# Folding thermal-camera quadcopter

**Who and why**
- Fire crews, search teams and utility inspectors need heat and daylight pictures from the air within minutes.
- We sell through specialist dealers and have the aircraft built under contract. Our depots repair it.

**Volume and cost**
- 15,000 a year.
- Factory cost at most $2,400. Structure and covers at most $90 of that, with tooling spread over three years.

**Flight**
- At most 1.35 kg ready to fly.
- Hover 0.55 h at 150 W without added equipment.
- Carry 0.79 kg of added equipment at mid-body.
- 11.55 V nominal, to suit our chargers.

**Camera**
- 640 × 512 thermal and 50-megapixel visible pictures.
- Look straight down and 30° up, pan 90° each way, and stay level in a 40° bank.
- Follow a subject at 150°/s.
- With the camera level, stay 12 mm clear of flat ground.

**Handling**
- Folded, fit a case pocket of 250 × 170 × 125 mm.
- Unfold without tools.
- Change the battery by hand. It must stay in at 10 g.
- Change propellers by hand. A wrong one must not fit.
- USB-C and microSD reachable from outside, covered in flight.

**Safety and surroundings**
- Sense obstacles ahead, behind, above, below and on both sides.
- −10 to 40 °C, dry but dusty. Cooling openings must stop 2 mm grit.
- Spare batteries go in hand luggage: under 100 Wh each.
- Whatever encloses the cells meets UL 94 V-0.

**Maker**
- A contract manufacturer of small electromechanical goods. It has machining, printing, sheet and tube work, casting, moulding in plastic, rubber and metal powder, finishing and electronics assembly, and the usual suppliers of motors, cells, optics and hardware.

# The design

## What hovering asks of the rotors

I plan for 1.210 kg ready to fly, or 2.0 kg with the added equipment. Ideal hover power falls as the rotors grow, so I want the largest discs that still fold. At 228 mm diameter, four discs need 4 × 2.97^1.5 / √(2 × 1.225 × 0.041) = 65 W. The 150 W allowance then asks for 43% overall efficiency.

I expect hover at about 5,400 rpm. At 9,000 rpm each rotor lifts 2.97 × (9,000/5,400)² = 8.2 N. That is 33 N in all, against 19.6 N of weight fully loaded.

With a rotor efficiency of 0.6, a loaded hover takes 57 W / 727 rad/s = 0.08 N m per motor. At 9,000 rpm it takes about 0.13 N m. A 2209 outrunner drives each rotor directly: its rated 0.10 N m covers loaded hover, and its 0.17 N m peak covers the torque at full speed. That speed also takes 9,000 / 900 = 10 V before winding losses, so lift on a nearly empty pack has to be measured.

| Choice | Taken | Rejected, and why |
|---|---|---|
| Rotor | 228 mm | 180 mm: 190 W at the same efficiency, so 26 minutes |
| Folded arms | One pair above the other | End to end: two arms of 155 mm make 310 mm, and the pocket has 250 |
| Cells | Three pouches, 82 Wh | Six 18 Wh cylindrical cells: 108 Wh, over the luggage limit; three give only 54 Wh |
| Load path | Metal frame inside thin covers | Plastic tray: about 46 MPa at its step, close to PC-ABS's strength |
| Frame process | Die casting | Milling: machine time on every piece; a die is spread over 45,000 |
| Arms | Moulded | Carbon tubes: bonded end fittings on four arms strain the $90 limit |

## Four long arms beside a short body

The hinges stand 116 mm apart along the body, but an arm reaches 155 mm from its hinge to its lamp. At one height the arms would collide. The front pair therefore lies about 43 mm above the rear pair.

Each arm turns 108.7°. Opened, the rotor axes are 228 mm apart fore and aft and about 326 mm across. The discs just overlap in plan, which is acceptable because the front ones run 48 mm higher.

## A hinge that holds without a lock

Four thumb latches would add four steps to every launch. Instead, a spring in each arm root presses a three-toothed cam into notches. The arm meets its stop 5.65° before the teeth bottom, so it stays pressed against the stop both open and folded.

At 59 N, ramps of 48° at a mean radius of 4.55 mm hold 59 × 1.11 × 4.55 = 0.30 N m before friction. Rotor drag and the sideways pull of the 3° motor cant ask 0.13 + 0.06 = 0.19 N m.

Lift puts 8.2 N × 140.5 mm = 1.15 N m on the hinge. Over 10 mm between its bearings that is 115 N, so steel runs on steel and a hardened sleeve is bonded into the nylon arm.

## One casting from hinge to hinge

The frame steps down from the front deck to a tray under the battery, then to the rear plate. Two rotors at full lift bend the rear step by 16.4 N × 74 mm = 1.2 N m. Its 1.8 mm wall alone sees 1,214 / 26.5 = 46 MPa, against about 160 MPa yield for A380. Side flanges brace it further.

The tray is also the heat sink. A hollow pedestal meets the 2.5 W processor through a soft pad: 0.8 mm / (5 × 169 mm²) gives 0.95 K/W, so 2.4 K. A blower drives air over 18 fins.

Added equipment must hang on the frame, because the covers are too thin for it. Four of the belly's fixings are therefore steel studs. They screw into the frame's posts, clamp the shell and stand just under 3 mm out of it, about 42 × 60 mm apart and well inside the folded arms. Each ends in an M2 thread. At 10 g sideways, 0.79 kg puts 78 N on the four, or 19.4 N on each. Bent as a bare cantilever, the M2 core sees 19.4 N × 7.5 mm / 0.337 mm³ = 430 MPa, against 640 MPa yield for class 8.8 steel. Tightening and the equipment's overhang add to this, and must be worked out with its adapter.

## Holding the camera still

Yaw, roll and pitch motors drive directly. Their travels are ±100°, ±45° and 135° down to 45° up. I allow 10⁻⁴ kg m² for yaw and roll. Reaching 200°/s in 0.05 s takes 0.007 N m, against 0.02 rated. For pitch I allow 3 × 10⁻⁵ kg m²; 300°/s in the same time takes 0.003 of its 0.01 N m.

Four silicone dampers carry the gimbal. I estimate 37 Hz on them. At the 90 Hz of hover, 1/((90/37)² − 1) = 0.2 of the shake passes.

## A battery and propellers that fit one way

The pack slides in from the tail. Rails centre its nose before the plug mates, and an off-centre rib stops it upside down. Two sprung latches catch the shell's rear wall. At 10 g a pack of about 0.36 kg pulls 35 N, or 3.4 MPa on each 1.3 × 4 mm tooth.

Propellers push on and twist 45°. The two hands have claws of different width and inner radius, so neither enters the other's seat.

## Materials and processes at 15,000 a year

| Pieces | Material | Process and what it asks |
|---|---|---|
| Body shells, grilles | PC-ABS | Injection moulding; 1.3 mm shell walls, draft, slides for side openings |
| Battery case, cap, latches, button | PC-ABS V0 | Injection moulding; a long drafted core for the case |
| Visor, lamp lenses | PC | Injection moulding |
| Port doors | TPE | Injection moulding; barbs that flex |
| Arms, legs, propellers | PA6-GF30 | Injection moulding; arms open below for the core |
| Frame, yaw arm, fork, camera body | A380 | Die casting; fits and threads machined afterwards |
| Gimbal plates, hub plates | 5052-H32 | Stamping |
| Hinge bridges | 5052-H32 | Blanking, then drilling |
| Motor bases, bell caps, small rings | 6061-T6 | Turning |
| Hinge cams and sleeves | 420 stainless | Metal injection moulding, hardened |
| Motor shafts | 420 stainless | Turning, hardening, grinding |
| Dampers; filters | Silicone; mesh | Rubber moulding; die cutting |
| Springs; circuit boards | Spring steel; FR4 | Coiling; electronics assembly |

Rotor stators and magnet rings, gimbal motors, bearings, cells, cameras, receiver, radio, blower, plugs, studs and screws are bought.

## Wires through moving joints

Three 1.3 mm phase wires and a lamp lead run through each arm. The front arms add an aerial lead. A clip near each hinge keeps the loom's length nearly constant as the arm folds. Gimbal wires pass through hollow shafts as thin round bundles.

## Building and repairing it

1. Blower, main board and battery plug go on the frame, followed by the main and nose shells.
2. The gimbal goes in from below. The front arms, their bridge and the motor controller go in from above, and the top cover closes them.
3. The rear arms, their bridge and the remaining plugs go in from below. Two screws and the four equipment studs hold the belly.

Rear arms unplug. Front arms are soldered to the controller, so changing one takes longer at the depot. Every arm's hinge pin is also pressed into the frame and has to be pressed out first.

## Check against the brief

| Target | Verdict |
|---|---|
| Mass | Met as drawn: 1.210 kg; the larger pack asked for below must keep within the remaining 1,350 − 1,210 = 140 g |
| Folded size | Met: about 227 × 151 × 111 mm over the blades, in 250 × 170 × 125 |
| Hover 0.55 h at 150 W | Missed narrowly: 82.0 / 150 = 0.547 h to empty, with no landing reserve. Even that assumes the 43% overall efficiency, electronics included, which is still to be measured. The drawing still has the 82 Wh pack. Before release the three cells must hold 0.55 × 150 = 82.5 Wh plus a landing reserve, still under 100 Wh; that reserve has to be worked out with the mass and room a larger pack costs |
| 0.79 kg added | Missed as drawn: the lift suffices on paper and four studs on the frame take the weight, but only 21 mm lies between them and the ground, among cameras, sonars and lights that look down, and hover falls to about 15 minutes. An adapter that holds 0.79 kg clear of ground, sensors and rotors has to be worked out before release, with its own strength and added mass; the model has none |
| 11.55 V; under 100 Wh | Met: 3 × 3.85 V; 82 Wh |
| Pictures | Met by the bought camera modules: 640 × 512 thermal, 50 megapixels visible |
| Camera angles | Met, with the arms open: 135° down and 45° up for 90° and 30°, pan 100° for 90°, roll 45° for 40° |
| 150°/s | To be tested; the motors have torque in hand |
| Ground clearance | Met: 13.7 mm with the camera level, against 12 |
| Unfolding without tools | Met, but the front arms must open before the rear |
| Battery changed by hand | Met with the arms open: press two latches and pull. Folded, the front arms partly cover the latches |
| Battery at 10 g | To be tested, including the shell wall |
| Propellers changed by hand; wrong one refused | Met, with the arms open |
| USB-C, microSD | To be tested: 16 × 7 mm openings under tethered doors, but the board's edge lies 4 mm inside the skin, and the rear arms must be open because they cover the doors when folded. If plug or card can't be reached, the sockets must move outward |
| Obstacle sensing | To be tested: six camera pairs look all six ways, but must be calibrated after assembly |
| 2 mm grit | Met at the grilles: slots of 1.6 mm at most. Not shown at the wider flank vents: the mesh behind them needs a specified opening under 2 mm |
| −10 to 40 °C | To be tested |
| UL 94 V-0 | To be tested: case, cap, latches and button are of V0 grade, and the socket in the case is bought with a V-0 housing, but the case walls are only 1.1 mm |
| Cost | Not costed; die casting, moulded arms and stamped plates serve it, but the $2,400 and the $90 with tooling need costing before release |

Another trade-off: the blades' thick edges cost some efficiency.

Two more points stay open. Fine dust still enters through the front grilles, which need a fine mesh and then a dust test. And yaw has no hard stop: the gimbal board's firmware halts it at ±100° to protect its wires, but with the power off a hand can turn it further. A stop between the yaw arm and the gimbal plate must be added.

design.py (build123d, millimetres) builds the pieces and their assembly, and ends with product, the parts list, where each made piece names the folder of its shop programs. Its other words: bodies: what moves as one, the first standing still; joins: how the copies of a body hold; joints: a tree, each at 0 in the pose drawn; stops: copies that meet at the end of a range; followers: pushed along until they touch; springs: their two ends; cables: drawn only; order: each copy with the way it comes from, and how far; show: about six seconds of the product at work; yearly: how many are made in a year; spec: the ratings, loads, sizes and flows of such a product; drives: what moves each axis; tools: tool points with their payload; balances: it walks, flies, swims or balances. Part 1 of 4:

FILE: design.py
"""Folding thermal camera quadcopter, folded. x is the aircraft's left, y runs aft from the nose tip, z up from the floor."""

import math
from functools import cache

from build123d import *


WALL = 1.3
DRAFT = 1.0
SEAM_GAP = 0.1

# Body skin. Each row: y, then the control points (x, z) of half a section from crown to keel.
HEAD = (
    (0, (1, 84), (2.5, 84), (4, 83.8), (5, 83.3), (6, 82.3), (6.2, 81), (5.8, 79), (4.5, 78), (1.5, 78)),
    (0.4, (2, 89), (5, 88.7), (8, 88), (10, 87), (12, 84.5), (12.4, 81), (11.5, 76), (9, 74), (3, 74)),
    (4, (4, 92), (10, 91.3), (14, 90), (17.5, 88.5), (21, 85.5), (21.6, 79.5), (20.5, 71.5), (16, 68.6), (5, 68.6)),
    (9, (5, 93.3), (14, 92), (20, 89.5), (25, 87.5), (29.6, 85.5), (30.6, 77.5), (29.5, 68), (23, 65.4), (7, 65)),
    (13.6, (6, 94), (18, 92.5), (25, 88.8), (31, 87), (36.6, 85), (38, 76.3), (36.5, 66.8), (29, 64.2), (9, 63.6)),
    (24, (7, 95.4), (20, 93.7), (27, 89.7), (33, 88), (39.8, 85.7), (40.8, 76.3), (39.5, 66), (32, 62.9), (10, 62.8)),
    (42, (7, 97.1), (20, 95.2), (27, 91), (34, 89.2), (42.2, 86.7), (43, 76.3), (41.8, 65), (33, 62), (10, 62.3)),
    (62, (7, 97.9), (19, 96), (26, 91.8), (34, 89.6), (42.3, 87), (43, 76.3), (41.8, 64.5), (33, 61.6), (10, 62)),
    (77, (7, 98.2), (19, 96.4), (25, 92), (33, 89.6), (41.8, 87), (42.6, 76.3), (41.4, 64.5), (33, 61.5), (10, 61.8)),
    (81, (7, 98.3), (18.5, 96.5), (24.5, 92.4), (31, 89.7), (37.5, 86.5), (38.3, 76.3), (37, 65), (30, 61.6), (10, 61.8)),
    (85, (7, 98.3), (18, 96.6), (24, 93), (27.5, 90), (30, 86), (30.8, 76.3), (30.4, 66), (27, 61.8), (10, 61.8)),
    (92, (7, 98.4), (18, 96.7), (23.5, 93.6), (27, 90.3), (29.2, 85.5), (29.9, 76.3), (29.9, 66), (26, 62), (10, 62)),
    (103, (7, 98.6), (17.5, 96.9), (23, 94), (26.5, 90.5), (28.9, 85.5), (29.7, 76.3), (29.5, 66), (26, 62), (10, 62)),
    (108, (7, 98.7), (17.5, 97), (23, 94), (26.5, 90.5), (28.9, 85.5), (29.7, 76.3), (29.5, 66), (26, 62), (10, 62)),
    (110.5, (7, 102.5), (17, 100.7), (23, 97.5), (26.8, 93), (29, 86.5), (29.7, 76.3), (29.5, 66), (26, 62), (10, 62)),
    (113, (7, 106.2), (16.5, 104.5), (23, 100.8), (27, 95), (29.1, 87), (29.7, 76.3), (29.5, 66), (26, 62), (10, 62)),
    (120, (6.5, 106.2), (16, 104.7), (22.5, 100.8), (26.5, 95), (29.1, 87), (29.7, 76.3), (29.5, 66), (26, 62), (10, 62)),
    (145, (5, 106.4), (13.5, 105.8), (18.5, 101), (24.5, 95.5), (29.1, 88), (29.7, 76.3), (29.5, 66), (26, 62), (10, 62)),
    (175, (5, 106.4), (12, 105.9), (16.5, 101.4), (23.5, 95.5), (29.1, 88), (29.7, 76.3), (29.5, 66), (26, 62), (10, 62)),
    (196, (5, 106.2), (12, 105.7), (17, 101.4), (23.5, 95.5), (29.1, 88), (29.7, 76.3), (29.5, 66), (26, 62), (10, 62)),
    (204, (5, 105), (12, 104.4), (17, 100.4), (23, 95), (29, 88), (29.6, 76.3), (29.4, 66), (26, 62), (10, 62)),
    (210, (5, 97), (11, 96.5), (16, 95), (21.5, 92), (27.3, 86.5), (28.2, 76.3), (28, 66), (25, 62), (10, 62)),
)
TRUNK = (
    (74, (8, 86), (22, 86), (22.5, 68), (22.3, 58), (22, 51), (21.5, 43), (20.5, 34), (19, 27), (13, 26.5), (5, 26.5)),
    (74.3, (8, 89), (27, 89), (27, 68), (26.7, 58), (26.3, 51), (25.7, 43), (24.7, 32), (23, 22.3), (15, 22), (6, 22)),
    (81, (8, 90), (29.5, 90), (29, 68), (28.6, 58), (28.2, 51), (27.6, 43), (26.6, 32), (24.6, 22.3), (16, 22), (6, 22)),
    (92, (8, 90), (30, 90), (29.3, 68), (28.9, 58), (28.6, 51), (28.1, 43), (27.3, 32), (25.5, 23.8), (17, 23.6), (6, 23.6)),
    (120, (8, 90), (30, 90), (29.3, 68), (28.9, 58), (28.6, 51), (28.1, 43), (27.3, 32), (25.5, 23.8), (17, 23.6), (6, 23.6)),
    (150, (8, 90), (30, 90), (29.3, 68), (28.9, 58), (28.6, 51), (28.1, 43), (27.3, 32), (25.5, 23.8), (17, 23.6), (6, 23.6)),
    (166, (8, 90), (30, 90), (29.3, 68), (28.9, 58), (28.6, 51), (28.1, 43), (27.3, 32), (25.5, 23.8), (17, 23.6), (6, 23.6)),
    (172, (8, 90), (30, 90), (29.3, 68), (28.9, 58), (28.6, 51), (28.8, 44), (28.4, 32), (26.5, 23), (17, 23), (6, 23.4)),
    (175.5, (8, 90), (30, 90), (29.3, 68), (28.9, 58), (28.5, 50.3), (34.5, 47), (35.5, 32), (33.5, 21.2), (19, 21), (6, 23)),
    (181, (8, 90), (30, 90), (29.3, 68), (28.9, 58), (28.5, 50), (41, 48.4), (42.3, 32), (40, 21.2), (21, 21), (7, 22.6)),
    (189, (8, 90), (30, 90), (29.3, 68), (28.9, 58), (28.5, 50), (42, 48.6), (43.6, 32), (41, 21.2), (22, 21), (7, 22.5)),
    (201, (8, 90), (30, 90), (29.3, 68), (28.9, 58), (28.5, 49), (37.8, 46.5), (39.8, 32), (37, 21.2), (21, 21), (7, 22.5)),
    (208, (8, 90), (29.8, 90), (29.3, 68), (28.9, 58), (28.6, 47.5), (35, 44), (37.3, 32), (34.5, 21.2), (20, 21), (7, 22.5)),
    (217, (8, 90), (28.4, 90), (28.4, 68), (28.2, 58), (27.6, 45), (32.5, 41.5), (35, 32), (32, 21.7), (19, 21.5), (7, 23)),
)
CHIN_LEAN = 0.026
TOP_SEAM, FLANK_SEAM, HIP_SEAM = 76.3, 55.6, 32.2
NOSE_END, FLANK_SEAM_END, BACK_END, HIP_END, TAIL_NOTCH_Y = 90.5, 167.5, 207, 214, 210
FLOOR_LOW, FLOOR_TOP = 45.4, 47  # battery bay floor
BAY_HALF, BAY_TOP = 25.6, 89
GUIDE_PLAY, GUIDE_OUT, GUIDE_END, LIP_Y, ROOF_GUIDE = 0.15, 26.15, 132, (140, 149, 163.6), (19, 114, 129)  # rails that lead the pack to its plug
PACK_KEY = (6, 7.4, 174, 48.5)  # x from, x to, front, bottom of the rib that keeps the pack right way up
LATCH_NOTCH = (198.2, 59, 80)  # from y, low z, high z

# Sensors and vents
EYE_X, EYE_Z, EYE_Y, EYE_D = 30.2, 76, 7.8, 14.8
SENSOR_D, SENSOR_RIM, SENSOR_NECK, SENSOR_LENGTH, SENSOR_PLAY = 10, 1.8, 8.6, 7.5, 0.1
SENSOR_FLAT, POD_KEY = 3.8, 1.6  # they clock the vision cameras and the tail pods
RING_D, RING_LENGTH = 12.1, 1.4
SIDE_EYES, SIDE_EYE_X, SIDE_EYE_Z = (151, 190.2), 26.6, 95.6
TOP_EYES, TOP_EYE_Z = (152.4, 191.5), 106
DOWN_EYES, BELLY_PAD_Z = (116.4, 195.6), 21.8
SONAR, SONAR_Z = (12, 102), 23.8
LIGHTS = (149.4, 161.4)
POD_X, POD_D, POD_TIP_D, POD_END, POD_SPIGOT, POD_SEAT, POD_GAP = 24.2, 20, 16, 221.4, 14, 15.6, 0.2
UPPER_VENTS, UPPER_VENT_Z = [117.6 + 8.9 * k for k in range(5)], (61, 69)
LOWER_VENTS, LOWER_VENT_TOP = (100, 109.8, 119.5, 135.5, 144, 152.4), 52.4
DOOR, PORT = (110.6, 133.2, 30.9, 40.1), (112.2, 128.2, 32, 39)  # the door and the opening behind it: y from, y to, z from, z to
DOOR_X, DOOR_LEAN, DOOR_FLANGE, DOOR_DEPTH, NAIL_GAP = 27.55, 0.073, 0.6, 1.95, (2.4, 5)
TETHER_Y, TETHER_D, TETHER_LENGTH, TETHER_HEAD = 130.9, 1.5, 6, 3
INTAKE = (17, 30, 51)  # half width, z from, z to
VISOR = ((0, 77.7), (13.4, 77.7), (22.8, 68.8), (EYE_X, 68.8), (EYE_X, 83.2), (0, 83.2))
GRILLE = ((0, 106.8), (15, 107), (22.6, 107.6), (22.6, 110.6), (15, 112.3), (0, 112.6))
GRILLE_LIP = (108.5, 0.5)  # its back, and how far it stands out
CLIPS, CLIP_HALF, CLIP_Z = (104, 178), 3, (68.8, 71.4)  # snap tabs of the top cover

# Screw places
NOSE_SCREWS = ((34, 23), (34.5, 54.3))
CHIN_SCREW = (13, 87.3)
BELLY_SCREWS, HIP_SCREW, BELLY_POST_Z = ((21, 96.5), (21.6, 157)), (27.7, 193.2), 28.5
EQUIPMENT_STUD = (3.5, 6, 4, 6)  # across flats, body, depth of its socket, length of its thread; they stand in the places of BELLY_SCREWS
RECEIVER_Y, RECEIVER_SCREW_X, RECEIVER_Z = 40, 16, 88.4
HEAD_POCKET, M2_CLEAR, PILOT, SMALL_PILOT = 4.5, 2.3, 1.8, 1.4
MOUNT_SCREWS, MOUNT_Z = ((23.6, 22.5), (23.6, 51.5)), 71.3
GIMBAL_BAY, GIMBAL_WINDOW = (27.2, 17, 64.5), (20.3, 19.5, 52.5)  # half width, y from, y to

# Arms
HINGE_X, FRONT_HINGE_Y, REAR_HINGE_Y = 34, 71.5, 187.5
ARM_LENGTH, FOLD, MOTOR_CANT = 140.5, 108.7, 3
FRONT_SPLAY, REAR_SPLAY = 4.3, 5.3
FRONT_LUG_Z, REAR_LUG_Z, HINGE_GAP = 69.2, 28.8, 14.7
SLOT_REACH = 10.4
BRIDGE_POSTS = ((15, 0), (24, 12))  # x, and distance from the hinge line toward the middle of the body
# Beam rows in the arm's own frame: distance from the hinge, outer side, inner side, bottom, top.
FRONT_BEAM = ((10, -6.8, 4.4, 66.1, 88.3), (30, -6.5, 4.8, 66.5, 88), (70, -4, 7, 67.3, 86.9), (103, -1.9, 8.6, 67.9, 86.1), (111, -1.7, 9, 68.1, 86), (120, -3, 9.6, 68.6, 83), (127, -6.5, 10.6, 69.2, 81.8), (136, -12, 12, 69.6, 81.6))
REAR_BEAM = ((10, -6.8, 4.4, 23.5, 43.9), (30, -6.5, 4.8, 23.5, 43.7), (70, -4, 7, 23.6, 43), (103, -1.9, 8.6, 23.7, 42.4), (111, -1.7, 9, 23.7, 42.3), (120, -3, 9.6, 23.2, 36.4), (127, -6.5, 10.6, 22.6, 34.2), (136, -12, 12, 22.2, 33.9))
ROOT = ((19, -6), (11, -6, 20), (-7.7, -9, 7.6), (-7.7, 10.8, 8), (7.5, 10.8, 6), (12, 3.8, 1.5), (19, 3.8))
ROOT_ROOM = ((22, -4.6), (5.6, -4.6), (0, 0), (-4.6, 7.4), (-1.5, 9.6), (5.6, 9.5, 4), (11, 2.4), (22, 2.4))
ROOT_END, ROOT_PLAY, ROOT_ROOF, ARM_WALL = 14.2, 0.4, 1.6, 1.3
STRIP_END, STRIP_RIBS = 129, (40, 95)
SEAT_D, SEAT_RIM, SEAT_DEPTH, DECK = 26.8, 2.5, 8.4, 1.5
LEG_SCREWS, LEG_SCREW_R, LEG_FLANGE, LEG_BOSS = (58, 180, -58), 9.4, 1.4, 1.6
LAMP_WIDTH, LAMP_HEIGHT, LAMP_SILL, LAMP_BACK, LAMP_FRONT, LAMP_CURVE = 12.4, 7, 0.7, 10.6, 15, 24
LAMP_FRAME = ((8, -8.6, 0), (13.2, -7.2, 1.2), (14.6, 0, 22), (13.2, 7.2, 1.2), (8, 8.6, 0))
FRONT = dict(hinge=FRONT_HINGE_Y, way=1, splay=FRONT_SPLAY, lug=FRONT_LUG_Z, seam=72.4, motor=79.5, beam=FRONT_BEAM, leg=(14, 0.4, 10.2, -7.4))
REAR = dict(hinge=REAR_HINGE_Y, way=-1, splay=REAR_SPLAY, lug=REAR_LUG_Z, seam=29.2, motor=31.8, beam=REAR_BEAM, leg=(13, 0.8, 10.8, -1.1))

# Its hardened sleeve is bonded and keyed in the arm, and runs on the fixed cam below and on the pin above
PIN_D, PIN_LENGTH, PIN_PLAY, SHIM, SHIM_RING, KEEPER = 3, 18, 0.03, 0.5, (7.6, 12), (7, 0.5)
CAM_BORE, CAM_D, CAM_RING, CAM_BASE, CAM_LIFT, CAM_BACK = 11.66, 11.5, 3.4, 1.6, 1.5, 1.4
CAM_TIP, CAM_RAMP, CAM_PITCH = 10, 17, 120
SLEEVE_D, SLEEVE_WALL, SLEEVE_TOP, ARM_HUB_D = 13.2, 0.75, HINGE_GAP - SHIM, 15
STOP_HEADING, STOP_HALF, STOP_R, STOP_HEIGHT = 131, 11, 6.55, 2
KEY_SPREAD, KEY_R, KEY_D, KEY_FIT, EAR_R, EAR_WIDTH, EAR_HEIGHT = 49, 4.2, 2.54, 2.48, 7.2, 2.8, 3.6
PRELOAD_ANGLE = (CAM_PITCH - FOLD) / 2
CAM_REST = CAM_LIFT * PRELOAD_ANGLE / CAM_RAMP
SLIDER_Z = CAM_BASE + CAM_LIFT + CAM_REST
HINGE_SPRING = (1.3, 11, HINGE_GAP - SHIM - ROOT_ROOF - SLIDER_Z - CAM_BACK)  # wire, outside, fitted length
BRIDGE_T, LOOM_CLIP = 2, (19.2, 6.5)
ARM_PLUG, ARM_PLUG_AT = (11, 20, 5), (5.9, 188)  # the rear arms' plugs

# Frame
DECK_T, TRAY_LOW, TRAY_TOP, TRAY_HALF, TRAY_END = 2, 48.4, 50, 24.6, 170.4
FLANGE_T, FLANGE_LOW, FLANGE_TOP, GUSSET_Y = 1.7, 41, 60, 77
BOARD_SCREWS, BOARD_Z = ((20.5, 109), (14, 165)), 34  # the USB-C socket and the card lie in the middle of their doors
BLOWER_Y, BLOWER_SIDE, BLOWER_T, BLOWER_SCREWS = 107.5, 30, 6.4, ((12, -12), (-12, 12))
CHIP_Y, CHIP_SIDE, CHIP_T, PAD_T = 142, 15, 1.4, 0.8
RADIO, RADIO_Y = (16, 14, 2.4), 113
PLUG_SCREW, PLUG_Z = (13, 85.4), 73
LOOM_HOLE, LOOM_D = (10, 78.2), 7.6
CONTROLLER, CONTROLLER_SCREWS, SPACER = (22, 56.5, 105.5), ((18, -8), (18, 13)), 3  # half width, y from, y to
HEAT_PAD, HEAT_PAD_Y = (30, 6.6), 11.5  # between the motor controller and the front bridge

# Rotor motor and propeller, from the underside of the motor's base
BELL_D, BELL_LOW, BELL_TOP, CAP_TOP, CAP_TOP_D = 27, 4.1, 17, 20.3, 21.6
BASE_D, BASE_T, TUBE_D, TUBE_TOP = 20, 2.4, 9, 15.4
STATOR_D, STATOR_Z = 22, (5.4, 14.4)
SHAFT_D, SHAFT_Z, BEARING_D, BEARING_T, LOW_BEARING = 3, (-2, 29.2), 7, 3, 0  # bearing 683
MOTOR_SCREWS, MOTOR_SCREW_R, LEAD_ANGLE, LEAD_R, WAY_D, WAY_BORE = (0, 120, -120), 7, 155, 7.2, 4, 3.2
CAP_SLOTS, CAP_SLOT_R, CAP_SLOT_SPAN, CAP_SLOT_WIDTH = 4, 10.8, 56, 1.587
SEAT_OUTSIDE, SEAT_LID, SEAT_TOP, SEAT_SCREW_R, SEAT_SCREW_ANGLE = 20, 21.8, 22.9, 5.9, 113
CLAW_R, TOE_R, TWIST, TOE_T = 7, 8.4, 45, 1
CCW_CLAW, CW_CLAW = (5.6, 16), (4.6, 11)  # inner radius and half angle: neither hand enters the other's seat
HUB_Z, BLADE_Z, PLATE_Z, PLATE_T = 24.4, 26, 29.8, 0.76
PIVOT_R, PIVOT_D, HUB_WIDTH, BLADE_ROOT_T, RIVET_D = 9.2, 4.4, 8.4, 3.5, 2
PROP_SPRING, SPRING_GRIP = (0.45, 4.6, 5.7), (4.52, 0.9)  # its closed end coils are wound into a tight land of the seat, which keeps it on the motor
# Blade rows: distance from the pivot, leading and trailing edge across, their heights, thickness, camber.
BLADE = ((2.8, 2.8, -2.8, 1.75, 1.75, 3, 0), (7, 3.7, -3.8, 1.8, 1.7, 3.1, 0), (11, 4.6, -6, 2.2, 0.8, 2.6, 0.2), (17, 6, -15, 2.4, -5.2, 2, 0.8), (24, 7.2, -19.3, 2.3, -8.2, 1.9, 1.1), (36, 7.7, -18, 2.1, -6.9, 1.8, 1.1),
         (55, 7.2, -15, 2.2, -3.9, 1.55, 0.8), (75, 6, -11.5, 2.3, -1.3, 1.3, 0.5), (92, 4.8, -8.6, 2.5, 0.4, 1.1, 0.3), (101, 3.4, -6.8, 2.6, 1.2, 1.05, 0.15), (105, -1.6, -5.4, 2.2, 1.75, 1, 0))
BLADE_SWING = (125, 115)  # how far the inner and the outer blade fold the other way
BLADE_EDGE, BLADE_TAIL = 0.85, (0.6, 0.3)  # thickness behind the round nose and before the wedge of the tail, and that wedge
# Each corner: arm, side, turn of the hub, and how far the inner and the outer blade point from the arm toward the body.
CORNERS = {"front left": (FRONT, 1, 14, (3, 9.3)), "front right": (FRONT, -1, 12, (4.5, 11)), "rear left": (REAR, 1, 0, (-12, -6.5)), "rear right": (REAR, -1, 0, (-12, -6.5))}

# Gimbal, from the point where the pitch and roll axes meet
GIMBAL_Y, GIMBAL_Z, YAW_Y = 28, 33.2, 8
CAMERA = ((-18.3, 20.1, -11.8, 13.6, 3.2), (-15, 23, -15.4, 16.1, 6), (-9, 23.1, -19.2, 16.2, 6), (12.5, 23.45, -19.5, 16.5, 6))  # y, half width, bottom, top, corner
CAMERA_BACK = (CAMERA[-1], (13.3, 23.43, -19.48, 16.48, 6), (18.5, 20, -13.6, 12.4, 4))
CAMERA_WALL, CAMERA_SCREWS = 1.2, ((19.8, 12.8), (19.8, -15.6))
SIDE_SCREW, SIDE_SINK, BACK_TAB = (8.5, 8.7), 3.2, (19.7, 22.1, 1.8)  # the tab of the back that this screw holds: x from, x to, half height
THERMAL, BEZEL, BEZEL_T, LENS_D = (-7.2, 1.3), (22.8, 22.4), 1.2, 12
VISIBLE, VISIBLE_D = (13.1, 1.3), 10
CORE_SIDE, CORE_Y, CORE_SCREW = 21, (-6.5, 3.8), 7
FORK_IN, FORK_OUT, FORK_BACK, FORK_HALF, FORK_WEB, HUB_D, HUB_BORE = 23.9, 28.4, 28.6, 7.6, 26.4, 19.2, 16
PITCH_FACE, HUB_FLOOR, PITCH_BEARING, PITCH_FLANGE = 24.3, 25.6, (5, 8, 2.5), (16.2, 0.6)
PITCH_RANGE, PITCH_STOP_R, PITCH_STOP_D, PITCH_SLOT, ROLL_LUG = (-135, 45), 6.2, 2, 2.381, (17.4, 19.6, 2.6)
PITCH_MOTOR, GIMBAL_MOTOR, MOTOR_BASE_T, MOTOR_PCD = (15, 10.5, 2.6), (20, 8.5, 3.4), 2.2, 10  # bell diameter, length and bore
ROLL_FACE, CUP_D, CUP_BACK, STRUT_HALF, TONGUE = 28.3, 23.6, 40.2, 8, (31.5, 34.6)
YAW_LEAD, ROLL_LEAD = (-6.4, -3.6), (0, 6)  # where the leads leave the two motors' bases
DAMPERS, DAMPER_D, DAMPER_NECK, DAMPER_BORE, GIMBAL_SHEET = (15.5, 11.6), 6.2, 4, 2.8, 1.21
GIMBAL_PLATE_Z = GIMBAL_Z + TONGUE[1] + GIMBAL_MOTOR[1]

# Battery; only its cap and latches show
PACK_FRONT, PACK_RIM, PACK_BACK, PACK_Z, PACK_HALF, PACK_WALL, PACK_DRAFT = 91.5, 198.2, 207.3, 69.4, (25.2, 19.2), 1.1, 0.55
CELL, CELL_Y = (44, 99, 10.8), 98
LATCH_TRAVEL, LATCH_HEEL, LATCH_PAD, LATCH_STOP, TOOTH_Z = 1.8, 22.3, (28.2, 29.6), (63, 76), (54.6, 58.6)
KEEPER_Z, KEEPER_X = ((53.4, 54.6), (79.7, 81.2)), 19.6  # the two feet of a latch behind the cap's wall
LATCH_SPRING = (0.4, 3.6, LATCH_PAD[0] - LATCH_HEEL + LATCH_TRAVEL)
PACK_BOARD, PACK_BOARD_Y, PACK_SCREW, BUTTON_D, BUTTON_TRAVEL, GAUGE_R = (17.5, 15.5), 202.9, 13.5, 12, 0.7, 9.5


def point(u, v, level, axis):
    return Vector(*{"x": (level, u, v), "y": (u, level, v), "z": (u, v, level)}[axis])


def outline(corners, level, axis="z", inset=0.0):
    """A closed wire across an axis through corners (u, v) or (u, v, radius), moved inward by inset."""
    flat = [Vector(c[0], c[1]) for c in corners]
    hand = math.copysign(1, sum(a.cross(b).Z for a, b in zip(flat, flat[1:] + flat[:1])))
    runs = []
    for k, here in enumerate(flat):
        come, go = (here - flat[k - 1]).normalized(), (flat[(k + 1) % len(flat)] - here).normalized()
        here += Vector(-come.Y - go.Y, come.X + go.X) * (hand * inset / (1 + come.dot(go)))
        run = [here]
        if len(corners[k]) > 2 and corners[k][2]:
            radius = max(corners[k][2] - inset * math.copysign(1, hand * come.cross(go).Z), 0.1)
            half = math.acos(come.dot(go)) / 2
            reach = radius * math.tan(half)
            run = [here - come * reach, here + (go - come).normalized() * radius * (1 / math.cos(half) - 1), here + go * reach]
        runs.append([point(p.X, p.Y, level, axis) for p in run])
    edges = []
    for run, following in zip(runs, runs[1:] + runs[:1]):
        if len(run) > 1:
            edges.append(Edge.make_three_point_arc(*run))
        edges.append(Edge.make_line(run[-1], following[0]))
    return Wire(edges)


def drawn(corners, start, end, axis="z", draft=0.0, inset=0.0):
    """The outline extruded from start to end, narrowing by the draft angle."""
    first = outline(corners, start, axis, inset)
    if not draft:
        return Solid.extrude(Face(first), point(0, 0, end - start, axis))
    return Solid.make_loft([first, outline(corners, end, axis, inset + abs(end - start) * math.tan(math.radians(draft)))], ruled=True)


def oblong(u0, u1, v0, v1, radius=0.0):
    return [(u0, v0, radius), (u1, v0, radius), (u1, v1, radius), (u0, v1, radius)]


def peg(at, d, start, end, axis="z", draft=0.0):
    """A round of diameter d at start that narrows toward end by the draft angle."""
    base = Plane(point(*at, start, axis), z_dir=point(0, 0, end - start, axis))
    length = abs(end - start)
    return Solid.make_cone(d / 2, d / 2 - length * math.tan(math.radians(draft)), length, base) if draft else Solid.make_cylinder(d / 2, length, base)


def across(half):
    """The whole of an outline whose right half is given from the middle line round to it again."""
    right = [c for c in half if c[0]]
    return right + [(-c[0], *c[1:]) for c in reversed(right)]


def both(*solids):
    return [copy for solid in solids for copy in (solid, solid.mirror(Plane.YZ))]


def pairs(*places):
    return [(side * x, y) for x, y in places for side in (1, -1)]


def polar(radius, angle):
    return radius * math.cos(math.radians(angle)), radius * math.sin(math.radians(angle))


def curve(points, t):
    """The point at t on the quadratic spline that the points control."""
    k = max(min(int(t), len(points) - 3), 0)
    f = t - k
    return [(a * (1 - f) ** 2 + b * (1 + 2 * f - 2 * f * f) + c * f * f) / 2 for a, b, c in zip(*points[k:k + 3])]


def clamped(rows):
    """Control rows whose spline starts in the first row and ends in the last."""
    return [[2 * a - b for a, b in zip(rows[0], rows[1])], *rows[1:-1], [2 * a - b for a, b in zip(rows[-1], rows[-2])]]


def faired(rows, steps=2):
    return [curve(clamped(rows), k / steps) for k in range((len(rows) - 2) * steps + 1)]


@cache
def hull(rows, wall=0.0, lean=0.0):
    """The smooth body that the rows control, or the room that a wall leaves in it."""
    net = clamped([(row[0], *(size for corner in row[1:] for size in corner)) for row in rows])

    def spot(t, s):
        y, *sizes = curve(net, t)
        half = list(zip(sizes[::2], sizes[1::2]))
        x, z = curve([(-half[0][0], half[0][1]), *half, (-half[-1][0], half[-1][1])], s)
        return Vector(x, y, z)

    last, around, sections = (len(rows) - 2) * 2, (len(rows[0]) - 1) * 2, []
    for i in range(last + 1):
        points = []
        for t, s in ((i / 2, j / 2) for j in range(around + 1)):
            inward = (spot(t + 0.01, s) - spot(t - 0.01, s)).cross(spot(t, s + 0.01) - spot(t, s - 0.01)).normalized()
            p = spot(t, s) + inward * wall
            y = {0: rows[0][0] + wall, last: rows[-1][0] - wall}.get(i, p.Y)
            points.append(Vector(p.X, y + lean * (60 - p.Z), p.Z))
        ways = [Vector(points[1].X, 0, 0), Vector(-points[-2].X, 0, 0)]
        side = Edge.make_spline(points, ways, parameters=list(range(around + 1)), scale=False)
        sections.append(Wire([side, side.mirror(Plane.YZ)]))
    return Solid.make_loft(sections)


def head(wall=0.0):
    return hull(HEAD, wall)


def trunk(wall=0.0):
    return hull(TRUNK, wall, CHIN_LEAN)


def profile(corners, half=60):
    """A side outline (y, z) drawn right across the body."""
    return drawn(corners, -half, half, "x")


# ---------------------------------------------------------------- body shells


def flat_side(at, start, end, axis, draft=0.0):
    """What a vision camera's flat leaves of its round seat."""
    return drawn(oblong(at[0] - 6, at[0] + 6, at[1] + SENSOR_FLAT + SENSOR_PLAY / 2, at[1] + 8), start, end, axis, draft)


def socket(at, face, way, axis="z", depth=SENSOR_RIM + 2.4, keyed=True):
    """The stepped hole for a sensor whose front lies at face and looks toward way."""
    neck = peg(at, SENSOR_NECK + SENSOR_PLAY, face - way * depth, face, axis, -0.5 * (depth > 5))
    return [peg(at, SENSOR_D + SENSOR_PLAY, face - way * SENSOR_RIM, face + way * 6, axis, -DRAFT), neck - flat_side(at, face - 20, face + 20, axis) if keyed else neck]


def screw_well(at, seat, top):
    """The pocket for a screw that goes in from below, and its hole."""
    return [peg(at, HEAD_POCKET, seat, seat - 12, draft=-DRAFT), peg(at, M2_CLEAR, seat - 1, top + 0.5)]


def visor_opening():
    return [drawn(across(VISOR), -5, 14.8, "y"), *both(peg((EYE_X, EYE_Z), EYE_D, -5, EYE_Y + SENSOR_LENGTH, "y"))]


def over_seam():
    """All that lies above the seam of the top cover, which steps up under the visor."""
    return drawn(oblong(-70, 70, -30, 250), TOP_SEAM, 140) - drawn(oblong(-18, 18, -40, 9), 70, 80)


def arm_slots(arm):
    hinge, way = arm["hinge"], arm["way"]
    near, far = hinge - way * SLOT_REACH, hinge + way * (ROOT_END + 1.6)
    corner = [(25.5, near + 7), (31, near)] if arm is FRONT else [(25.5, near)]
    return both(drawn([*corner, (60, near), (60, far), (25.5, far)], arm["lug"], arm["lug"] + HINGE_GAP))


def latch_notches():
    y, low, high = LATCH_NOTCH
    return profile(oblong(y, 230, low, high, 2))


def pack_inset(y):
    """How much the pack's draft has narrowed it at y."""
    return (PACK_RIM - y) * math.tan(math.radians(PACK_DRAFT))


def pack_bottom(y):
    return PACK_Z - PACK_HALF[1] + pack_inset(y)


def pack_side(y):
    return PACK_HALF[0] - pack_inset(y)


def bay_mouth():
    left, right, low = PACK_KEY[0] - 0.3, PACK_KEY[1] + 0.3, PACK_KEY[3] - 0.3
    groove = [(left, TRAY_TOP), (left, low), (right, low), (right, TRAY_TOP)]
    return drawn([(-BAY_HALF, TRAY_TOP, 3), *groove, (BAY_HALF, TRAY_TOP, 3), (BAY_HALF, BAY_TOP, 3), (-BAY_HALF, BAY_TOP, 3)], 203, 230, "y")


def roof_guides():
    """Two ribs of the top cover keep the pack's nose down."""
    x, front, back = ROOF_GUIDE
    level = lambda y: 2 * PACK_Z - pack_bottom(y) + GUIDE_PLAY
    edge = profile([(front - 1, level(front - 1)), (back - 8, level(back - 8)), (back + 1, level(back) + 1.6), (back + 1, 110), (front - 1, 110)])
    return both(drawn(oblong(x - 0.4, x + 0.4, front, back), level(front) - 0.2, 106, draft=-0.5) & edge)


def tail_cut(wall=0.0):
    return profile([(BACK_END - wall + 0.5, 60), (240, 60), (240, 120), (BACK_END - wall - 1.3, 120)])


def side_sockets():
    return both(*(hole for y in SIDE_EYES for hole in socket((y, SIDE_EYE_Z), SIDE_EYE_X, 1, "x", 13)), *(peg((y, SIDE_EYE_Z), SENSOR_D + 1.6, SIDE_EYE_X, 32, "x", -35) for y in SIDE_EYES))


def top_sockets():
    return [hole for y in TOP_EYES for hole in socket((0, y), TOP_EYE_Z, 1)]


def grille_opening(inset=0.0, draft=0.0):
    return drawn(across(GRILLE), 91, 110, draft=draft, inset=inset)


def make_top_cover():
    low, high = CLIP_Z
    clip = [(26.8, low), (27.8, low), (28.6, high - 0.9), (28.6, high - 0.1), (27.9, high - 0.1), (28.2, TOP_SEAM), (28.9, TOP_SEAM), (28.4, 84), (26.4, 90)]
    with BuildPart() as inner:
        add([peg(at, 4.4, TOP_SEAM, 100, draft=-DRAFT) for at in pairs(*NOSE_SCREWS)])
        add([peg(at, 4.2, RECEIVER_Z, 100, draft=-DRAFT) for at in pairs((RECEIVER_SCREW_X, RECEIVER_Y))])
        add([peg((0, y), 12, TOP_EYE_Z - 3.6, 110, draft=-2) for y in TOP_EYES])
        add(both(*(drawn(oblong(22.8, 33, y - 6.4, y + 6.4, 1), BAY_TOP + 0.2, 106, draft=-DRAFT) for y in SIDE_EYES)))
        add(roof_guides())
        add(head(WALL / 2), mode=Mode.INTERSECT)
    with BuildPart() as cover:
        add(head())
        add(both(*(peg((y, SIDE_EYE_Z), 18.4, 9, SIDE_EYE_X, "x", 8.3) for y in SIDE_EYES)))
        add([tail_cut(), head(WALL) - tail_cut(WALL)], mode=Mode.SUBTRACT)
        add(over_seam(), mode=Mode.INTERSECT)
        add(inner.part)
        add(both(*(drawn(clip, y - CLIP_HALF, y + CLIP_HALF, "y") for y in CLIPS)))
        add([*visor_opening(), *arm_slots(FRONT), grille_opening(), bay_mouth(), latch_notches()], mode=Mode.SUBTRACT)
        add([*side_sockets(), *top_sockets()], mode=Mode.SUBTRACT)
        add([peg(at, PILOT + 0.05, TOP_SEAM, TOP_SEAM + 7, draft=0.55) for at in pairs(*NOSE_SCREWS)], mode=Mode.SUBTRACT)
        add([peg(at, SMALL_PILOT + 0.05, RECEIVER_Z, RECEIVER_Z + 4.6, draft=0.55) for at in pairs((RECEIVER_SCREW_X, RECEIVER_Y))], mode=Mode.SUBTRACT)
    return cover.part


def nose_seam(z):
    return NOSE_END + (TOP_SEAM - z) * math.tan(math.radians(DRAFT))


def behind_nose():
    return profile([(nose_seam(0), 0), (250, 0), (250, 130), (nose_seam(130), 130)], 70)


def gimbal_bay(wall=0.0):
    half, front, back = GIMBAL_BAY
    return drawn([(-half, front, 4), (half, front, 4), (half, back, 7), (-half, back, 7)], MOUNT_Z + wall, 56, draft=-2, inset=-wall)


def nose_body(wall=0.0):
    return head(wall) + (trunk(wall) & drawn(oblong(-40, 40, 60, 100), 0, 66 + wall)) - gimbal_bay(wall)


NOSE_SEATS = (TOP_SEAM - 1.6, FRONT_LUG_Z - DECK_T - 1.4)


def nose_wells():
    wells = [part for place, seat in zip(NOSE_SCREWS, NOSE_SEATS) for at in pairs(place) for part in screw_well(at, seat, seat + 1.6)]
    wells += [part for at in pairs(CHIN_SCREW) for part in screw_well(at, BELLY_POST_Z - 1.5, BELLY_POST_Z)]
    return wells + [peg(at, PILOT + 0.05, MOUNT_Z - 1, MOUNT_Z + 6.5, draft=0.55) for at in pairs(*MOUNT_SCREWS)]


def intake_window(start=70):
    half, low, high = INTAKE
    return drawn(oblong(2 - half, half - 2, low + 2, high - 2, 1.5), start, 77, "y")


def make_nose_shell():
    half, front, back = GIMBAL_WINDOW
    with BuildPart() as bosses:
        add([peg(at, 6.8, TOP_SEAM, 55, draft=-DRAFT) for at in pairs(NOSE_SCREWS[0])])
        add([peg(at, 6.8, FRONT_LUG_Z - DECK_T, 55, draft=-DRAFT) for at in pairs(NOSE_SCREWS[1])])
        add([peg(at, 6.6, BELLY_POST_Z, 20, draft=-DRAFT) for at in pairs(CHIN_SCREW)])
        add([peg(at, 4.4, MOUNT_Z + 6.5, MOUNT_Z, draft=-DRAFT) for at in pairs(*MOUNT_SCREWS)])
        add(nose_body(WALL / 2), mode=Mode.INTERSECT)
    with BuildPart() as shell:
        add(nose_body())
        add(nose_body(WALL), mode=Mode.SUBTRACT)
        add([over_seam(), behind_nose()], mode=Mode.SUBTRACT)
        add(bosses.part)
        add([*visor_opening(), *arm_slots(FRONT), intake_window(), *nose_wells()], mode=Mode.SUBTRACT)
        add(drawn(oblong(-half, half, front, back, 3), MOUNT_Z - 1, MOUNT_Z + 3), mode=Mode.SUBTRACT)
        add([drawn(oblong(3 * k - 0.7, 3 * k + 0.7, 78, 83.4, 0.6), 18, 27) for k in (n - 6.5 for n in range(14))], mode=Mode.SUBTRACT)
    return shell.part


def bay_room(wall=0.0):
    """The room between the flanks of the main shell."""
    return drawn(oblong(-27.2, 27.2, 80, BACK_END - WALL - 0.9), FLOOR_TOP - wall, 85, draft=-2.1, inset=-wall)


def tail_notch(end, wall=0.0):
    return drawn([(-11, TAIL_NOTCH_Y, 1.5), (11, TAIL_NOTCH_Y, 1.5), (18, 220), (-18, 220)], HIP_SEAM, end, draft=-1.5, inset=-wall)


def hip_room(end, wall):
    """The room inside the hips, from their seam up or down to end."""
    lean = abs(end - HIP_SEAM) * math.tan(math.radians(1.5))
    start = HIP_SEAM - math.copysign(1, end - HIP_SEAM)
    return profile([(60, start), (HIP_END - wall, start), (HIP_END - wall - lean, end), (60, end)]) - tail_notch(end + (end - HIP_SEAM) / 10, wall)


def pod_holes():
    key = drawn(oblong(POD_X - POD_KEY / 2 - 0.05, POD_X + POD_KEY / 2 + 0.05, HIP_SEAM, HIP_SEAM + POD_SEAT / 2 + 0.1), HIP_END - 3, 220, "y")
    return both(peg((POD_X, HIP_SEAM), POD_SPIGOT + 0.1, HIP_END - 3, 220, "y") + key)


def upper_vents():
    low, high = UPPER_VENT_Z
    vents = [drawn([(y - 3, low), (y - 0.6, low), (y + 2.2, high), (y - 0.2, high)], 27, 34, "x", -3) for y in UPPER_VENTS]
    return both(*vents, *(drawn(oblong(y - CLIP_HALF - 0.2, y + CLIP_HALF + 0.2, CLIP_Z[0] - 0.2, CLIP_Z[1]), 27, 34, "x", -DRAFT) for y in CLIPS))


FLOOR_SCREW = (BRIDGE_POSTS[0][0], REAR_HINGE_Y)


def main_side():
    foot, step = HIP_SEAM + SEAM_GAP, FLANK_SEAM + SEAM_GAP
    side = [(nose_seam(TOP_SEAM) + SEAM_GAP, TOP_SEAM), (nose_seam(step) + SEAM_GAP, step), (FLANK_SEAM_END + SEAM_GAP, step, 2), (FLANK_SEAM_END + 1.3, foot), (HIP_END, foot), (HIP_END - 0.4, FLOOR_TOP), (BACK_END + 0.5, FLOOR_TOP), (BACK_END, TOP_SEAM)]
    return profile(side)


def make_main_shell():
    plan = across([(0, 160), (26.4, 160), (26.4, 172), (46, 175), (46, 230), (0, 230)])
    front, knee, back = LIP_Y
    lip = [(pack_side(front) + 0.25, front), (28.2, front), (28.2, back), (27.4, back), (pack_side(knee) + 0.25, knee)]
    with BuildPart() as shell:
        add(trunk())
        add(main_side(), mode=Mode.INTERSECT)
        add([trunk(WALL) & (hip_room(FLOOR_LOW, WALL) & drawn(plan, HIP_SEAM - 1, FLOOR_TOP, draft=DRAFT)), bay_room()], mode=Mode.SUBTRACT)
        add(drawn(oblong(-26, 26, 160, TRAY_END + 1.2), FLOOR_LOW - 1, FLOOR_TOP + 1), mode=Mode.SUBTRACT)
        add(both(drawn(lip, FLANK_SEAM + SEAM_GAP, FLANK_SEAM + SEAM_GAP + WALL)))
        add([tail_notch(60), bay_mouth(), latch_notches(), *arm_slots(REAR), *pod_holes(), *upper_vents()], mode=Mode.SUBTRACT)
        add([peg(at, M2_CLEAR, FLOOR_LOW - 1, FLOOR_TOP + 1) for at in pairs(FLOOR_SCREW)], mode=Mode.SUBTRACT)
    return shell.part


DOOR_Y, DOOR_Z = (DOOR[0] + DOOR[1]) / 2, (DOOR[2] + DOOR[3]) / 2


def behind_door(depth, low=20, high=50, span=(100, 140)):
    """All that lies less than depth behind the face of the left door."""
    floor = lambda z: DOOR_X - depth + DOOR_LEAN * (z - DOOR_Z)
    return drawn([(floor(low), low), (40, low), (40, high), (floor(high), high)], *span, "y")


def door_seat():
    """The port's opening, the rebate that the door stops in, a gap for a fingernail, and the tether's hole."""
    nail = oblong(DOOR[0] - NAIL_GAP[0], DOOR[0] + 1, DOOR_Z - NAIL_GAP[1] / 2, DOOR_Z + NAIL_GAP[1] / 2, 1)
    rebate = [drawn(corners, 26, 34, "x", -DRAFT, -0.1) & behind_door(DOOR_FLANGE) for corners in (oblong(*DOOR, 2), nail)]
    return [drawn(oblong(*PORT, 1.5), 24.5, 34, "x", -DRAFT), *rebate, peg((TETHER_Y, DOOR_Z), TETHER_D + 0.5, 24.5, 34, "x", -DRAFT)]


def lower_vents():
    vents = []
    for y in LOWER_VENTS:
        low = DOOR[3] + 1.9 if y < DOOR[1] else 34
        slant = (LOWER_VENT_TOP - low) * math.tan(math.radians(23))
        mouths = [outline([(y + slant - flare, low), (y + slant + 3, low), (y + 3, LOWER_VENT_TOP), (y - flare, LOWER_VENT_TOP)], x, "x", inset) for x, flare, inset in ((25, -1.4, 0), (29.5, 3, -0.2))]
        vents.append(Solid.make_loft(mouths, ruled=True))
    return both(*vents, *door_seat())


def belly_sockets():
    places = [((0, y), BELLY_PAD_Z, y in DOWN_EYES) for y in (*DOWN_EYES, *LIGHTS)] + [(at, SONAR_Z, False) for at in pairs(SONAR)]
    return [hole for at, z, keyed in places for hole in socket(at, z + 0.2, -1, keyed=keyed)]


HIP_SEAT, HIP_GRIP = REAR_LUG_Z - BRIDGE_T, 2


def belly_wells():
    return [part for at in pairs(*BELLY_SCREWS) for part in screw_well(at, BELLY_POST_Z - 1.5, BELLY_POST_Z)] + [part for at in pairs(HIP_SCREW) for part in screw_well(at, HIP_SEAT - HIP_GRIP, HIP_SEAT)]

def make_belly_shell():
    side = [(nose_seam(FLANK_SEAM) + SEAM_GAP, FLANK_SEAM), (nose_seam(15) + SEAM_GAP, 15), (HIP_END - 0.45, 15), (HIP_END, HIP_SEAM), (FLANK_SEAM_END + 1.2, HIP_SEAM), (FLANK_SEAM_END, FLANK_SEAM, 1.9)]
    lights = oblong(-6.6, 6.6, LIGHTS[0] - 6.6, LIGHTS[1] + 6.6, 6.5)
    with BuildPart() as bosses:
        add([peg(at, 6.8, BELLY_POST_Z, 18, draft=-DRAFT) for at in pairs(*BELLY_SCREWS)])
        add([peg(at, 6.8, HIP_SEAT, 18, draft=-DRAFT) for at in pairs(HIP_SCREW)])
        add([peg((0, y), 12, BELLY_PAD_Z + 3.8, 18, draft=-2) for y in DOWN_EYES] + [drawn(lights, BELLY_PAD_Z + 3.8, 18, draft=-2, inset=0.6)])
        add([peg(at, 12, SONAR_Z + 3.8, 18, draft=-2) for at in pairs(SONAR)])
        add(both(*(drawn(oblong(26.2, 31, y - 0.6, y + 0.6), FLANK_SEAM, 30, draft=-0.5) for y in (93.5, 165))))
        add(both(behind_door(DOOR_DEPTH - 0.05, 24, DOOR[3] + 0.4, (DOOR[0] - NAIL_GAP[0] - 1, DOOR[1] + 1))))
        add(trunk(WALL / 2), mode=Mode.INTERSECT)
    with BuildPart() as shell:
        add(trunk())
        add([peg((0, y), 13.6, BELLY_PAD_Z, 24.4, draft=-42) for y in DOWN_EYES] + [drawn(lights, BELLY_PAD_Z, 24.4, draft=-42, inset=-0.4)])
        add(profile(side), mode=Mode.INTERSECT)
        add(trunk(WALL) & (hip_room(15, WALL) + profile(oblong(60, 190, HIP_SEAM - 1, 70))), mode=Mode.SUBTRACT)
        add(bosses.part)
        add(both(*(drawn(oblong(26.2, 27.4, y - 0.6, y + 0.6), FLANK_SEAM, FLANK_SEAM + 2.5) for y in (93.5, 165))))
        add([tail_notch(10), *arm_slots(REAR), *pod_holes(), *lower_vents()], mode=Mode.SUBTRACT)
        add([*belly_sockets(), *belly_wells()], mode=Mode.SUBTRACT)
    return shell.part


def eye_bores():
    at = (EYE_X, EYE_Z)
    return both(peg(at, RING_D + 0.1, EYE_Y + RING_LENGTH - 0.3, -5, "y", -DRAFT), peg(at, SENSOR_D + SENSOR_PLAY, EYE_Y, EYE_Y + SENSOR_RIM + 0.3, "y"))


def make_visor():
    with BuildPart() as visor:
        add(head())
        add(head(1.6), mode=Mode.SUBTRACT)
        add(drawn(across(VISOR), -5, 14.7, "y", inset=0.04), mode=Mode.INTERSECT)
        add(both(peg((EYE_X, EYE_Z), EYE_D - 0.06, EYE_Y + SENSOR_LENGTH, EYE_Y, "y", 0.6) - head(1)))
        add(both(peg((EYE_X, EYE_Z), EYE_D - 0.1, 3, EYE_Y + SENSOR_LENGTH, "y", 0.8) & head(0.6)))
        add(eye_bores(), mode=Mode.SUBTRACT)
        add(both(peg((EYE_X, EYE_Z), SENSOR_NECK + SENSOR_PLAY, EYE_Y + 2, 16, "y", -DRAFT) - flat_side((EYE_X, EYE_Z), EYE_Y + 1.9, EYE_Y + 4.8, "y", DRAFT)), mode=Mode.SUBTRACT)
    return visor.part


def make_lens_ring():
    with BuildPart() as ring:
        Cylinder(RING_D / 2, RING_LENGTH, align=(Align.CENTER, Align.CENTER, Align.MIN))
        chamfer(ring.edges().filter_by(GeomType.CIRCLE).sort_by(Axis.Z)[-1], 0.2)
        Hole(SENSOR_D / 2 + 0.1)
    return ring.part


def make_top_grille():
    with BuildPart() as grille:
        add(head(-GRILLE_LIP[1]))
        add(grille_opening(0.02, 0.6) & drawn(oblong(-22.4, 22.4, 100, 120), 93.6, 110), mode=Mode.INTERSECT)
        add([head(1.5), drawn(oblong(-24, 24, GRILLE_LIP[0], 116), 92, 110, draft=-0.6) - head()], mode=Mode.SUBTRACT)
        add([drawn(oblong(x - 0.45, x + 0.45, 109.2 - abs(x) ** 3 / 12000, 111.3 - abs(x) ** 3 / 6000), 92, 110, draft=-0.6) for x in (2.3 * k for k in range(-8, 9))], mode=Mode.SUBTRACT)
    return grille.part


def make_intake_grille():
    half, low, high = INTAKE
    with BuildPart() as grille:
        with BuildSketch():
            RectangleRounded(2 * half, high - low, 3)
        extrude(amount=1.6)
        with BuildSketch():
            RectangleRounded(2 * half - 4.2, high - low - 4.2, 1.5)
        extrude(amount=-1)
        with BuildSketch(Plane.XY.offset(-1)):
            with GridLocations(3, 0, 9, 1):
                SlotOverall(high - low - 7, 1.6, rotation=90)
        extrude(amount=3, mode=Mode.SUBTRACT)
    return grille.part


def make_tail_pod():
    length = POD_END - HIP_END
    with BuildPart() as pod:
        with BuildSketch(Plane.XZ):
            Polygon((5.8, -2.4), (POD_SPIGOT / 2, -2.4), (POD_SPIGOT / 2, 0), (POD_SEAT / 2, 0), (POD_SEAT / 2, POD_GAP), (POD_D / 2, POD_GAP), (POD_TIP_D / 2, length - 0.6), (POD_TIP_D / 2 - 0.7, length), (5.1, length), (5.05, length - SENSOR_RIM - 0.3),
                    (4.35, length - SENSOR_RIM - 0.3), (4.35, length - 3.4), (5.6, length - 3.4), align=None)
        revolve(axis=Axis.Z)
        with BuildSketch(Plane.XZ):
            Polygon((POD_D / 2 - 0.6, 0.8), (POD_D / 2 + 1, 0.8), (POD_D / 2 + 1, length), (POD_TIP_D / 2 - 0.5, length), align=None)
        groove = extrude(amount=0.45, both=True, mode=Mode.PRIVATE)
        with PolarLocations(0, 26):
            add(groove, mode=Mode.SUBTRACT)
        add(drawn(oblong(SENSOR_FLAT + SENSOR_PLAY / 2, 4.8, -2.2, 2.2), length - 3.4, length - SENSOR_RIM - 0.3))
        add(drawn(oblong(POD_SPIGOT / 2 - 0.4, POD_SEAT / 2 - 0.1, -POD_KEY / 2, POD_KEY / 2), -2.4, 0))
    return pod.part


def on_door(y0, y1, z0, z1, radius):
    return oblong(y0 - DOOR_Y, y1 - DOOR_Y, z0 - DOOR_Z, z1 - DOOR_Z, radius)


def make_port_door():
    """A soft plug with a flange, two short barbs behind the wall, a lip for the fingernail, and a tether that it hangs and swings on."""
    middle, tether = (PORT[0] + PORT[1]) / 2, (TETHER_Y - DOOR_Y, 0)
    with BuildPart() as door:
        add(drawn(on_door(*DOOR, 2), 0, -DOOR_FLANGE))
        add(drawn(on_door(*PORT, 1.5), -DOOR_FLANGE, -DOOR_DEPTH - 0.6, inset=-0.05))
        add(drawn(on_door(middle - 3, middle + 3, PORT[2] - 0.35, PORT[3] + 0.35, 0), -DOOR_DEPTH, -DOOR_DEPTH - 0.6, draft=25))
        add(drawn(on_door(*PORT, 1.8), -DOOR_DEPTH - 0.6, -1, draft=2, inset=1), mode=Mode.SUBTRACT)
        add(drawn(on_door(DOOR[0] - 0.8, DOOR[0] + 1.2, DOOR_Z - 2, DOOR_Z + 2, 0.6), -0.1, 0.6, draft=5))
        add([peg(tether, TETHER_D, -DOOR_FLANGE, -TETHER_LENGTH), peg(tether, TETHER_HEAD, -TETHER_LENGTH, -TETHER_LENGTH - 1.6, draft=30)])
    return door.part


FILTER_T, UPPER_FILTER = 0.6, oblong(-22.5, 22.5, -5.5, 5.5, 2)
LOWER_FILTER = [(97, 54, 2), (97, 40.6, 2), (136, 40.6, 2), (139, 33, 2), (163.8, 33, 2), (163.8, 54, 2)]


def make_upper_filter():
    with BuildPart() as cloth:
        add(drawn(UPPER_FILTER, 0, FILTER_T))
    return cloth.part


def make_lower_filter():
    with BuildPart() as cloth:
        add(drawn(LOWER_FILTER, 0, FILTER_T))
    return cloth.part


# ---------------------------------------------------------------- frame and hinges


def hinge_places(arm, *spots):
    """Places on both sides that are given by x and the distance from this arm's hinge line toward the middle."""
    return pairs(*((x, arm["hinge"] + arm["way"] * d) for x, d in spots))


KEYS = [(HINGE_X + x, d) for x, d in (polar(KEY_R, STOP_HEADING + side * KEY_SPREAD) for side in (1, -1))]
PEDESTAL_Z = BOARD_Z + CHIP_T + PAD_T


def pedestal_room():
    return drawn(oblong(-5.6, 5.6, CHIP_Y - 5.6, CHIP_Y + 5.6, 1.5), PEDESTAL_Z + 1.8, 52, draft=-3)


def frame_flanges():
    """They make a channel of the tray and brace it to the deck; the upper ones centre the pack's nose."""
    deck, inside = FRONT_LUG_Z - DECK_T, lambda y: pack_side(y) + GUIDE_PLAY - 0.1
    rail = drawn([(inside(87.6), 87.6), (GUIDE_OUT, 87.6), (GUIDE_OUT, GUIDE_END), (inside(GUIDE_END), GUIDE_END)], TRAY_TOP - 0.4, FLANGE_TOP, draft=DRAFT)
    rail &= profile([(80, 40), (GUIDE_END, 40), (GUIDE_END, TRAY_TOP + 1), (GUIDE_END - 4, FLANK_SEAM), (94, FLANGE_TOP + 1), (80, FLANGE_TOP + 1)])
    gusset = drawn(oblong(TRAY_HALF - 1.9, TRAY_HALF + 0.2, GUSSET_Y - 1, 88.1), deck, FLANGE_LOW, draft=DRAFT) & profile([(GUSSET_Y, deck), (90, deck), (90, 30), (84, 30), (82, TRAY_TOP)])
    x, y = BOARD_SCREWS[0]
    web = drawn(oblong(x, TRAY_HALF - 0.4, y - 1.9, y + 1.9), TRAY_LOW, FLANGE_LOW, draft=1.5)
    return both(rail, gusset, web, drawn(oblong(TRAY_HALF - FLANGE_T, TRAY_HALF, 87.2, TRAY_END - 0.6), TRAY_LOW, FLANGE_LOW, draft=1.5))


def frame_casting():
    deck, ear_x, ear_y = FRONT_LUG_Z - DECK_T, *NOSE_SCREWS[1]
    plate = REAR_LUG_Z + HINGE_GAP
    with BuildPart() as frame:
        add(drawn(across([(0, 66.6), (30.4, 66.6, 2), (30.4, 51, 3), (37.5, 51, 3), (37.5, 77.6, 2.5), (27.6, 82, 2), (27.6, 88.2, 1), (0, 88.2)]), deck, FRONT_LUG_Z))
        add(Solid.make_loft([outline(oblong(-GUIDE_OUT - 0.4, GUIDE_OUT + 0.4, 86.4, 88.2), deck), outline(oblong(-GUIDE_OUT, GUIDE_OUT, 87.2, 89), TRAY_TOP)], ruled=True))
        add(drawn(across([(GUIDE_OUT, 87.2), (GUIDE_OUT, GUIDE_END), (TRAY_HALF, GUIDE_END + 1.4), (TRAY_HALF, TRAY_END)]), TRAY_LOW, TRAY_TOP))
        add(frame_flanges())
        add(Solid.make_loft([outline(oblong(-TRAY_HALF, TRAY_HALF, TRAY_END - 1.8, TRAY_END), TRAY_LOW), outline(oblong(-24.4, 24.4, TRAY_END - 1.5, TRAY_END + 0.3), plate)], ruled=True))
        add(drawn(across([(0, TRAY_END - 1), (24.4, TRAY_END - 1), (27, 174.2, 2), (27, 178.5, 2), (37.2, 182.4, 2.5), (37.2, 191.6, 3), (0, 191.6)]), plate, FLOOR_LOW))
        add([peg(at, 5, FRONT_LUG_Z + HINGE_GAP, FRONT_LUG_Z, draft=-1.5) for at in hinge_places(FRONT, *BRIDGE_POSTS)])
        add([peg(at, 5, REAR_LUG_Z, plate, draft=-1.5) for at in hinge_places(REAR, *BRIDGE_POSTS)])
        add([peg(at, 5, TOP_SEAM, FRONT_LUG_Z, draft=-2) for at in pairs((ear_x, ear_y))])
        add([peg(at, 4.6, BELLY_POST_Z, TRAY_LOW, draft=-1.5) for at in pairs(CHIN_SCREW, *BELLY_SCREWS)])
        add(both(drawn(oblong(CHIN_SCREW[0] - 3, CHIN_SCREW[0] + 3, 84, 87.6, 0.8), TRAY_LOW, deck, draft=-1.5)))
        add([peg(at, 4.6, BOARD_Z, TRAY_LOW, draft=-1.5) for at in pairs(*BOARD_SCREWS)])
        add(drawn(oblong(-7.2, 7.2, CHIP_Y - 7.2, CHIP_Y + 7.2, 2.5), PEDESTAL_Z, TRAY_LOW, draft=-3))
        fins = [(x, y0, y1) for x in (-17.5, -12.5, 12.5, 17.5) for y0, y1 in ((126, 135), (138.5, 147.5), (151, 160)) if abs(x) < 15 or y0 < 150] + [(x, y0, y1) for x in (-7.5, -2.5, 2.5, 7.5) for y0, y1 in ((125, 131.5), (152.5, 165))]
        add([drawn(oblong(x - 0.65, x + 0.65, y0, y1, 0.6), 41.5, TRAY_LOW, draft=-2.5) for x, y0, y1 in fins])
        add(both(profile([(93, TRAY_TOP - 0.5), (168, TRAY_TOP - 0.5), (168, pack_bottom(168) - 0.1), (93, pack_bottom(93) - 0.1)], 1).translate((18, 0, 0))))
        add(pedestal_room(), mode=Mode.SUBTRACT)
        add([peg(at, LOOM_D, deck - 1, FRONT_LUG_Z + 1) for at in pairs(LOOM_HOLE)], mode=Mode.SUBTRACT)
    return frame.part


def frame_holes():
    """Each hole: its mouth, the way it goes, its kind and its depth."""
    down, up, plate = (0, 0, -1), (0, 0, 1), REAR_LUG_Z + HINGE_GAP
    holes = [((*at, FRONT_LUG_Z + HINGE_GAP), down, "M2", 7) for at in hinge_places(FRONT, *BRIDGE_POSTS)]
    holes += [((*at, REAR_LUG_Z), up, "M2", 7) for at in hinge_places(REAR, *BRIDGE_POSTS)]
    holes += [((*at, FLOOR_LOW), down, "M2", 6.5) for at in pairs(FLOOR_SCREW)]
    holes += [((*at, BELLY_POST_Z), up, "M2", 7.5) for at in pairs(CHIN_SCREW, *BELLY_SCREWS)]
    holes += [((*at, BOARD_Z), up, "M2", 7) for at in pairs(*BOARD_SCREWS)]
    holes += [((*at, FRONT_LUG_Z), down, "M2", 6.5) for at in pairs(PLUG_SCREW)]
    holes += [((x, BLOWER_Y + y, TRAY_LOW), up, "M1.6", 4) for x, y in BLOWER_SCREWS]
    holes += [((*at, TOP_SEAM), down, 2.4, 11) for at in pairs(NOSE_SCREWS[1])]
    holes += [((*at, FRONT_LUG_Z), down, KEY_FIT, 4) for at in hinge_places(FRONT, *KEYS)]
    holes += [((*at, FRONT_LUG_Z), down, "pin", 4.5) for at in hinge_places(FRONT, (HINGE_X, 0))]
    return holes + [((*at, plate), up, "pin", 4.5) for at in hinge_places(REAR, (HINGE_X, 0))]


PIN_FIT = PIN_D - 0.02
THREADS = {"M1.6": (1.6, 0.35), "M2": (2, 0.4)}


def drilled(holes):
    """The rooms of the holes; threads stand at their major diameter, and end in the tap drill's point."""
    rooms = []
    for mouth, way, kind, depth in holes:
        along = Plane(mouth, z_dir=way)
        if kind in THREADS:
            d, pitch = THREADS[kind]
            core = (d - pitch) / 2
            rooms.append(Solid.make_cylinder(d / 2, depth - 1, along) + Solid.make_cylinder(core, depth, along) + Solid.make_cone(core, 0, 0.6 * core, along.offset(depth)))
        else:
            rooms.append(Solid.make_cylinder((PIN_FIT if kind == "pin" else kind) / 2, depth, along))
    return rooms


def make_frame():
    with BuildPart() as frame:
        add(frame_casting())
        add(drilled(frame_holes()), mode=Mode.SUBTRACT)
    return frame.part
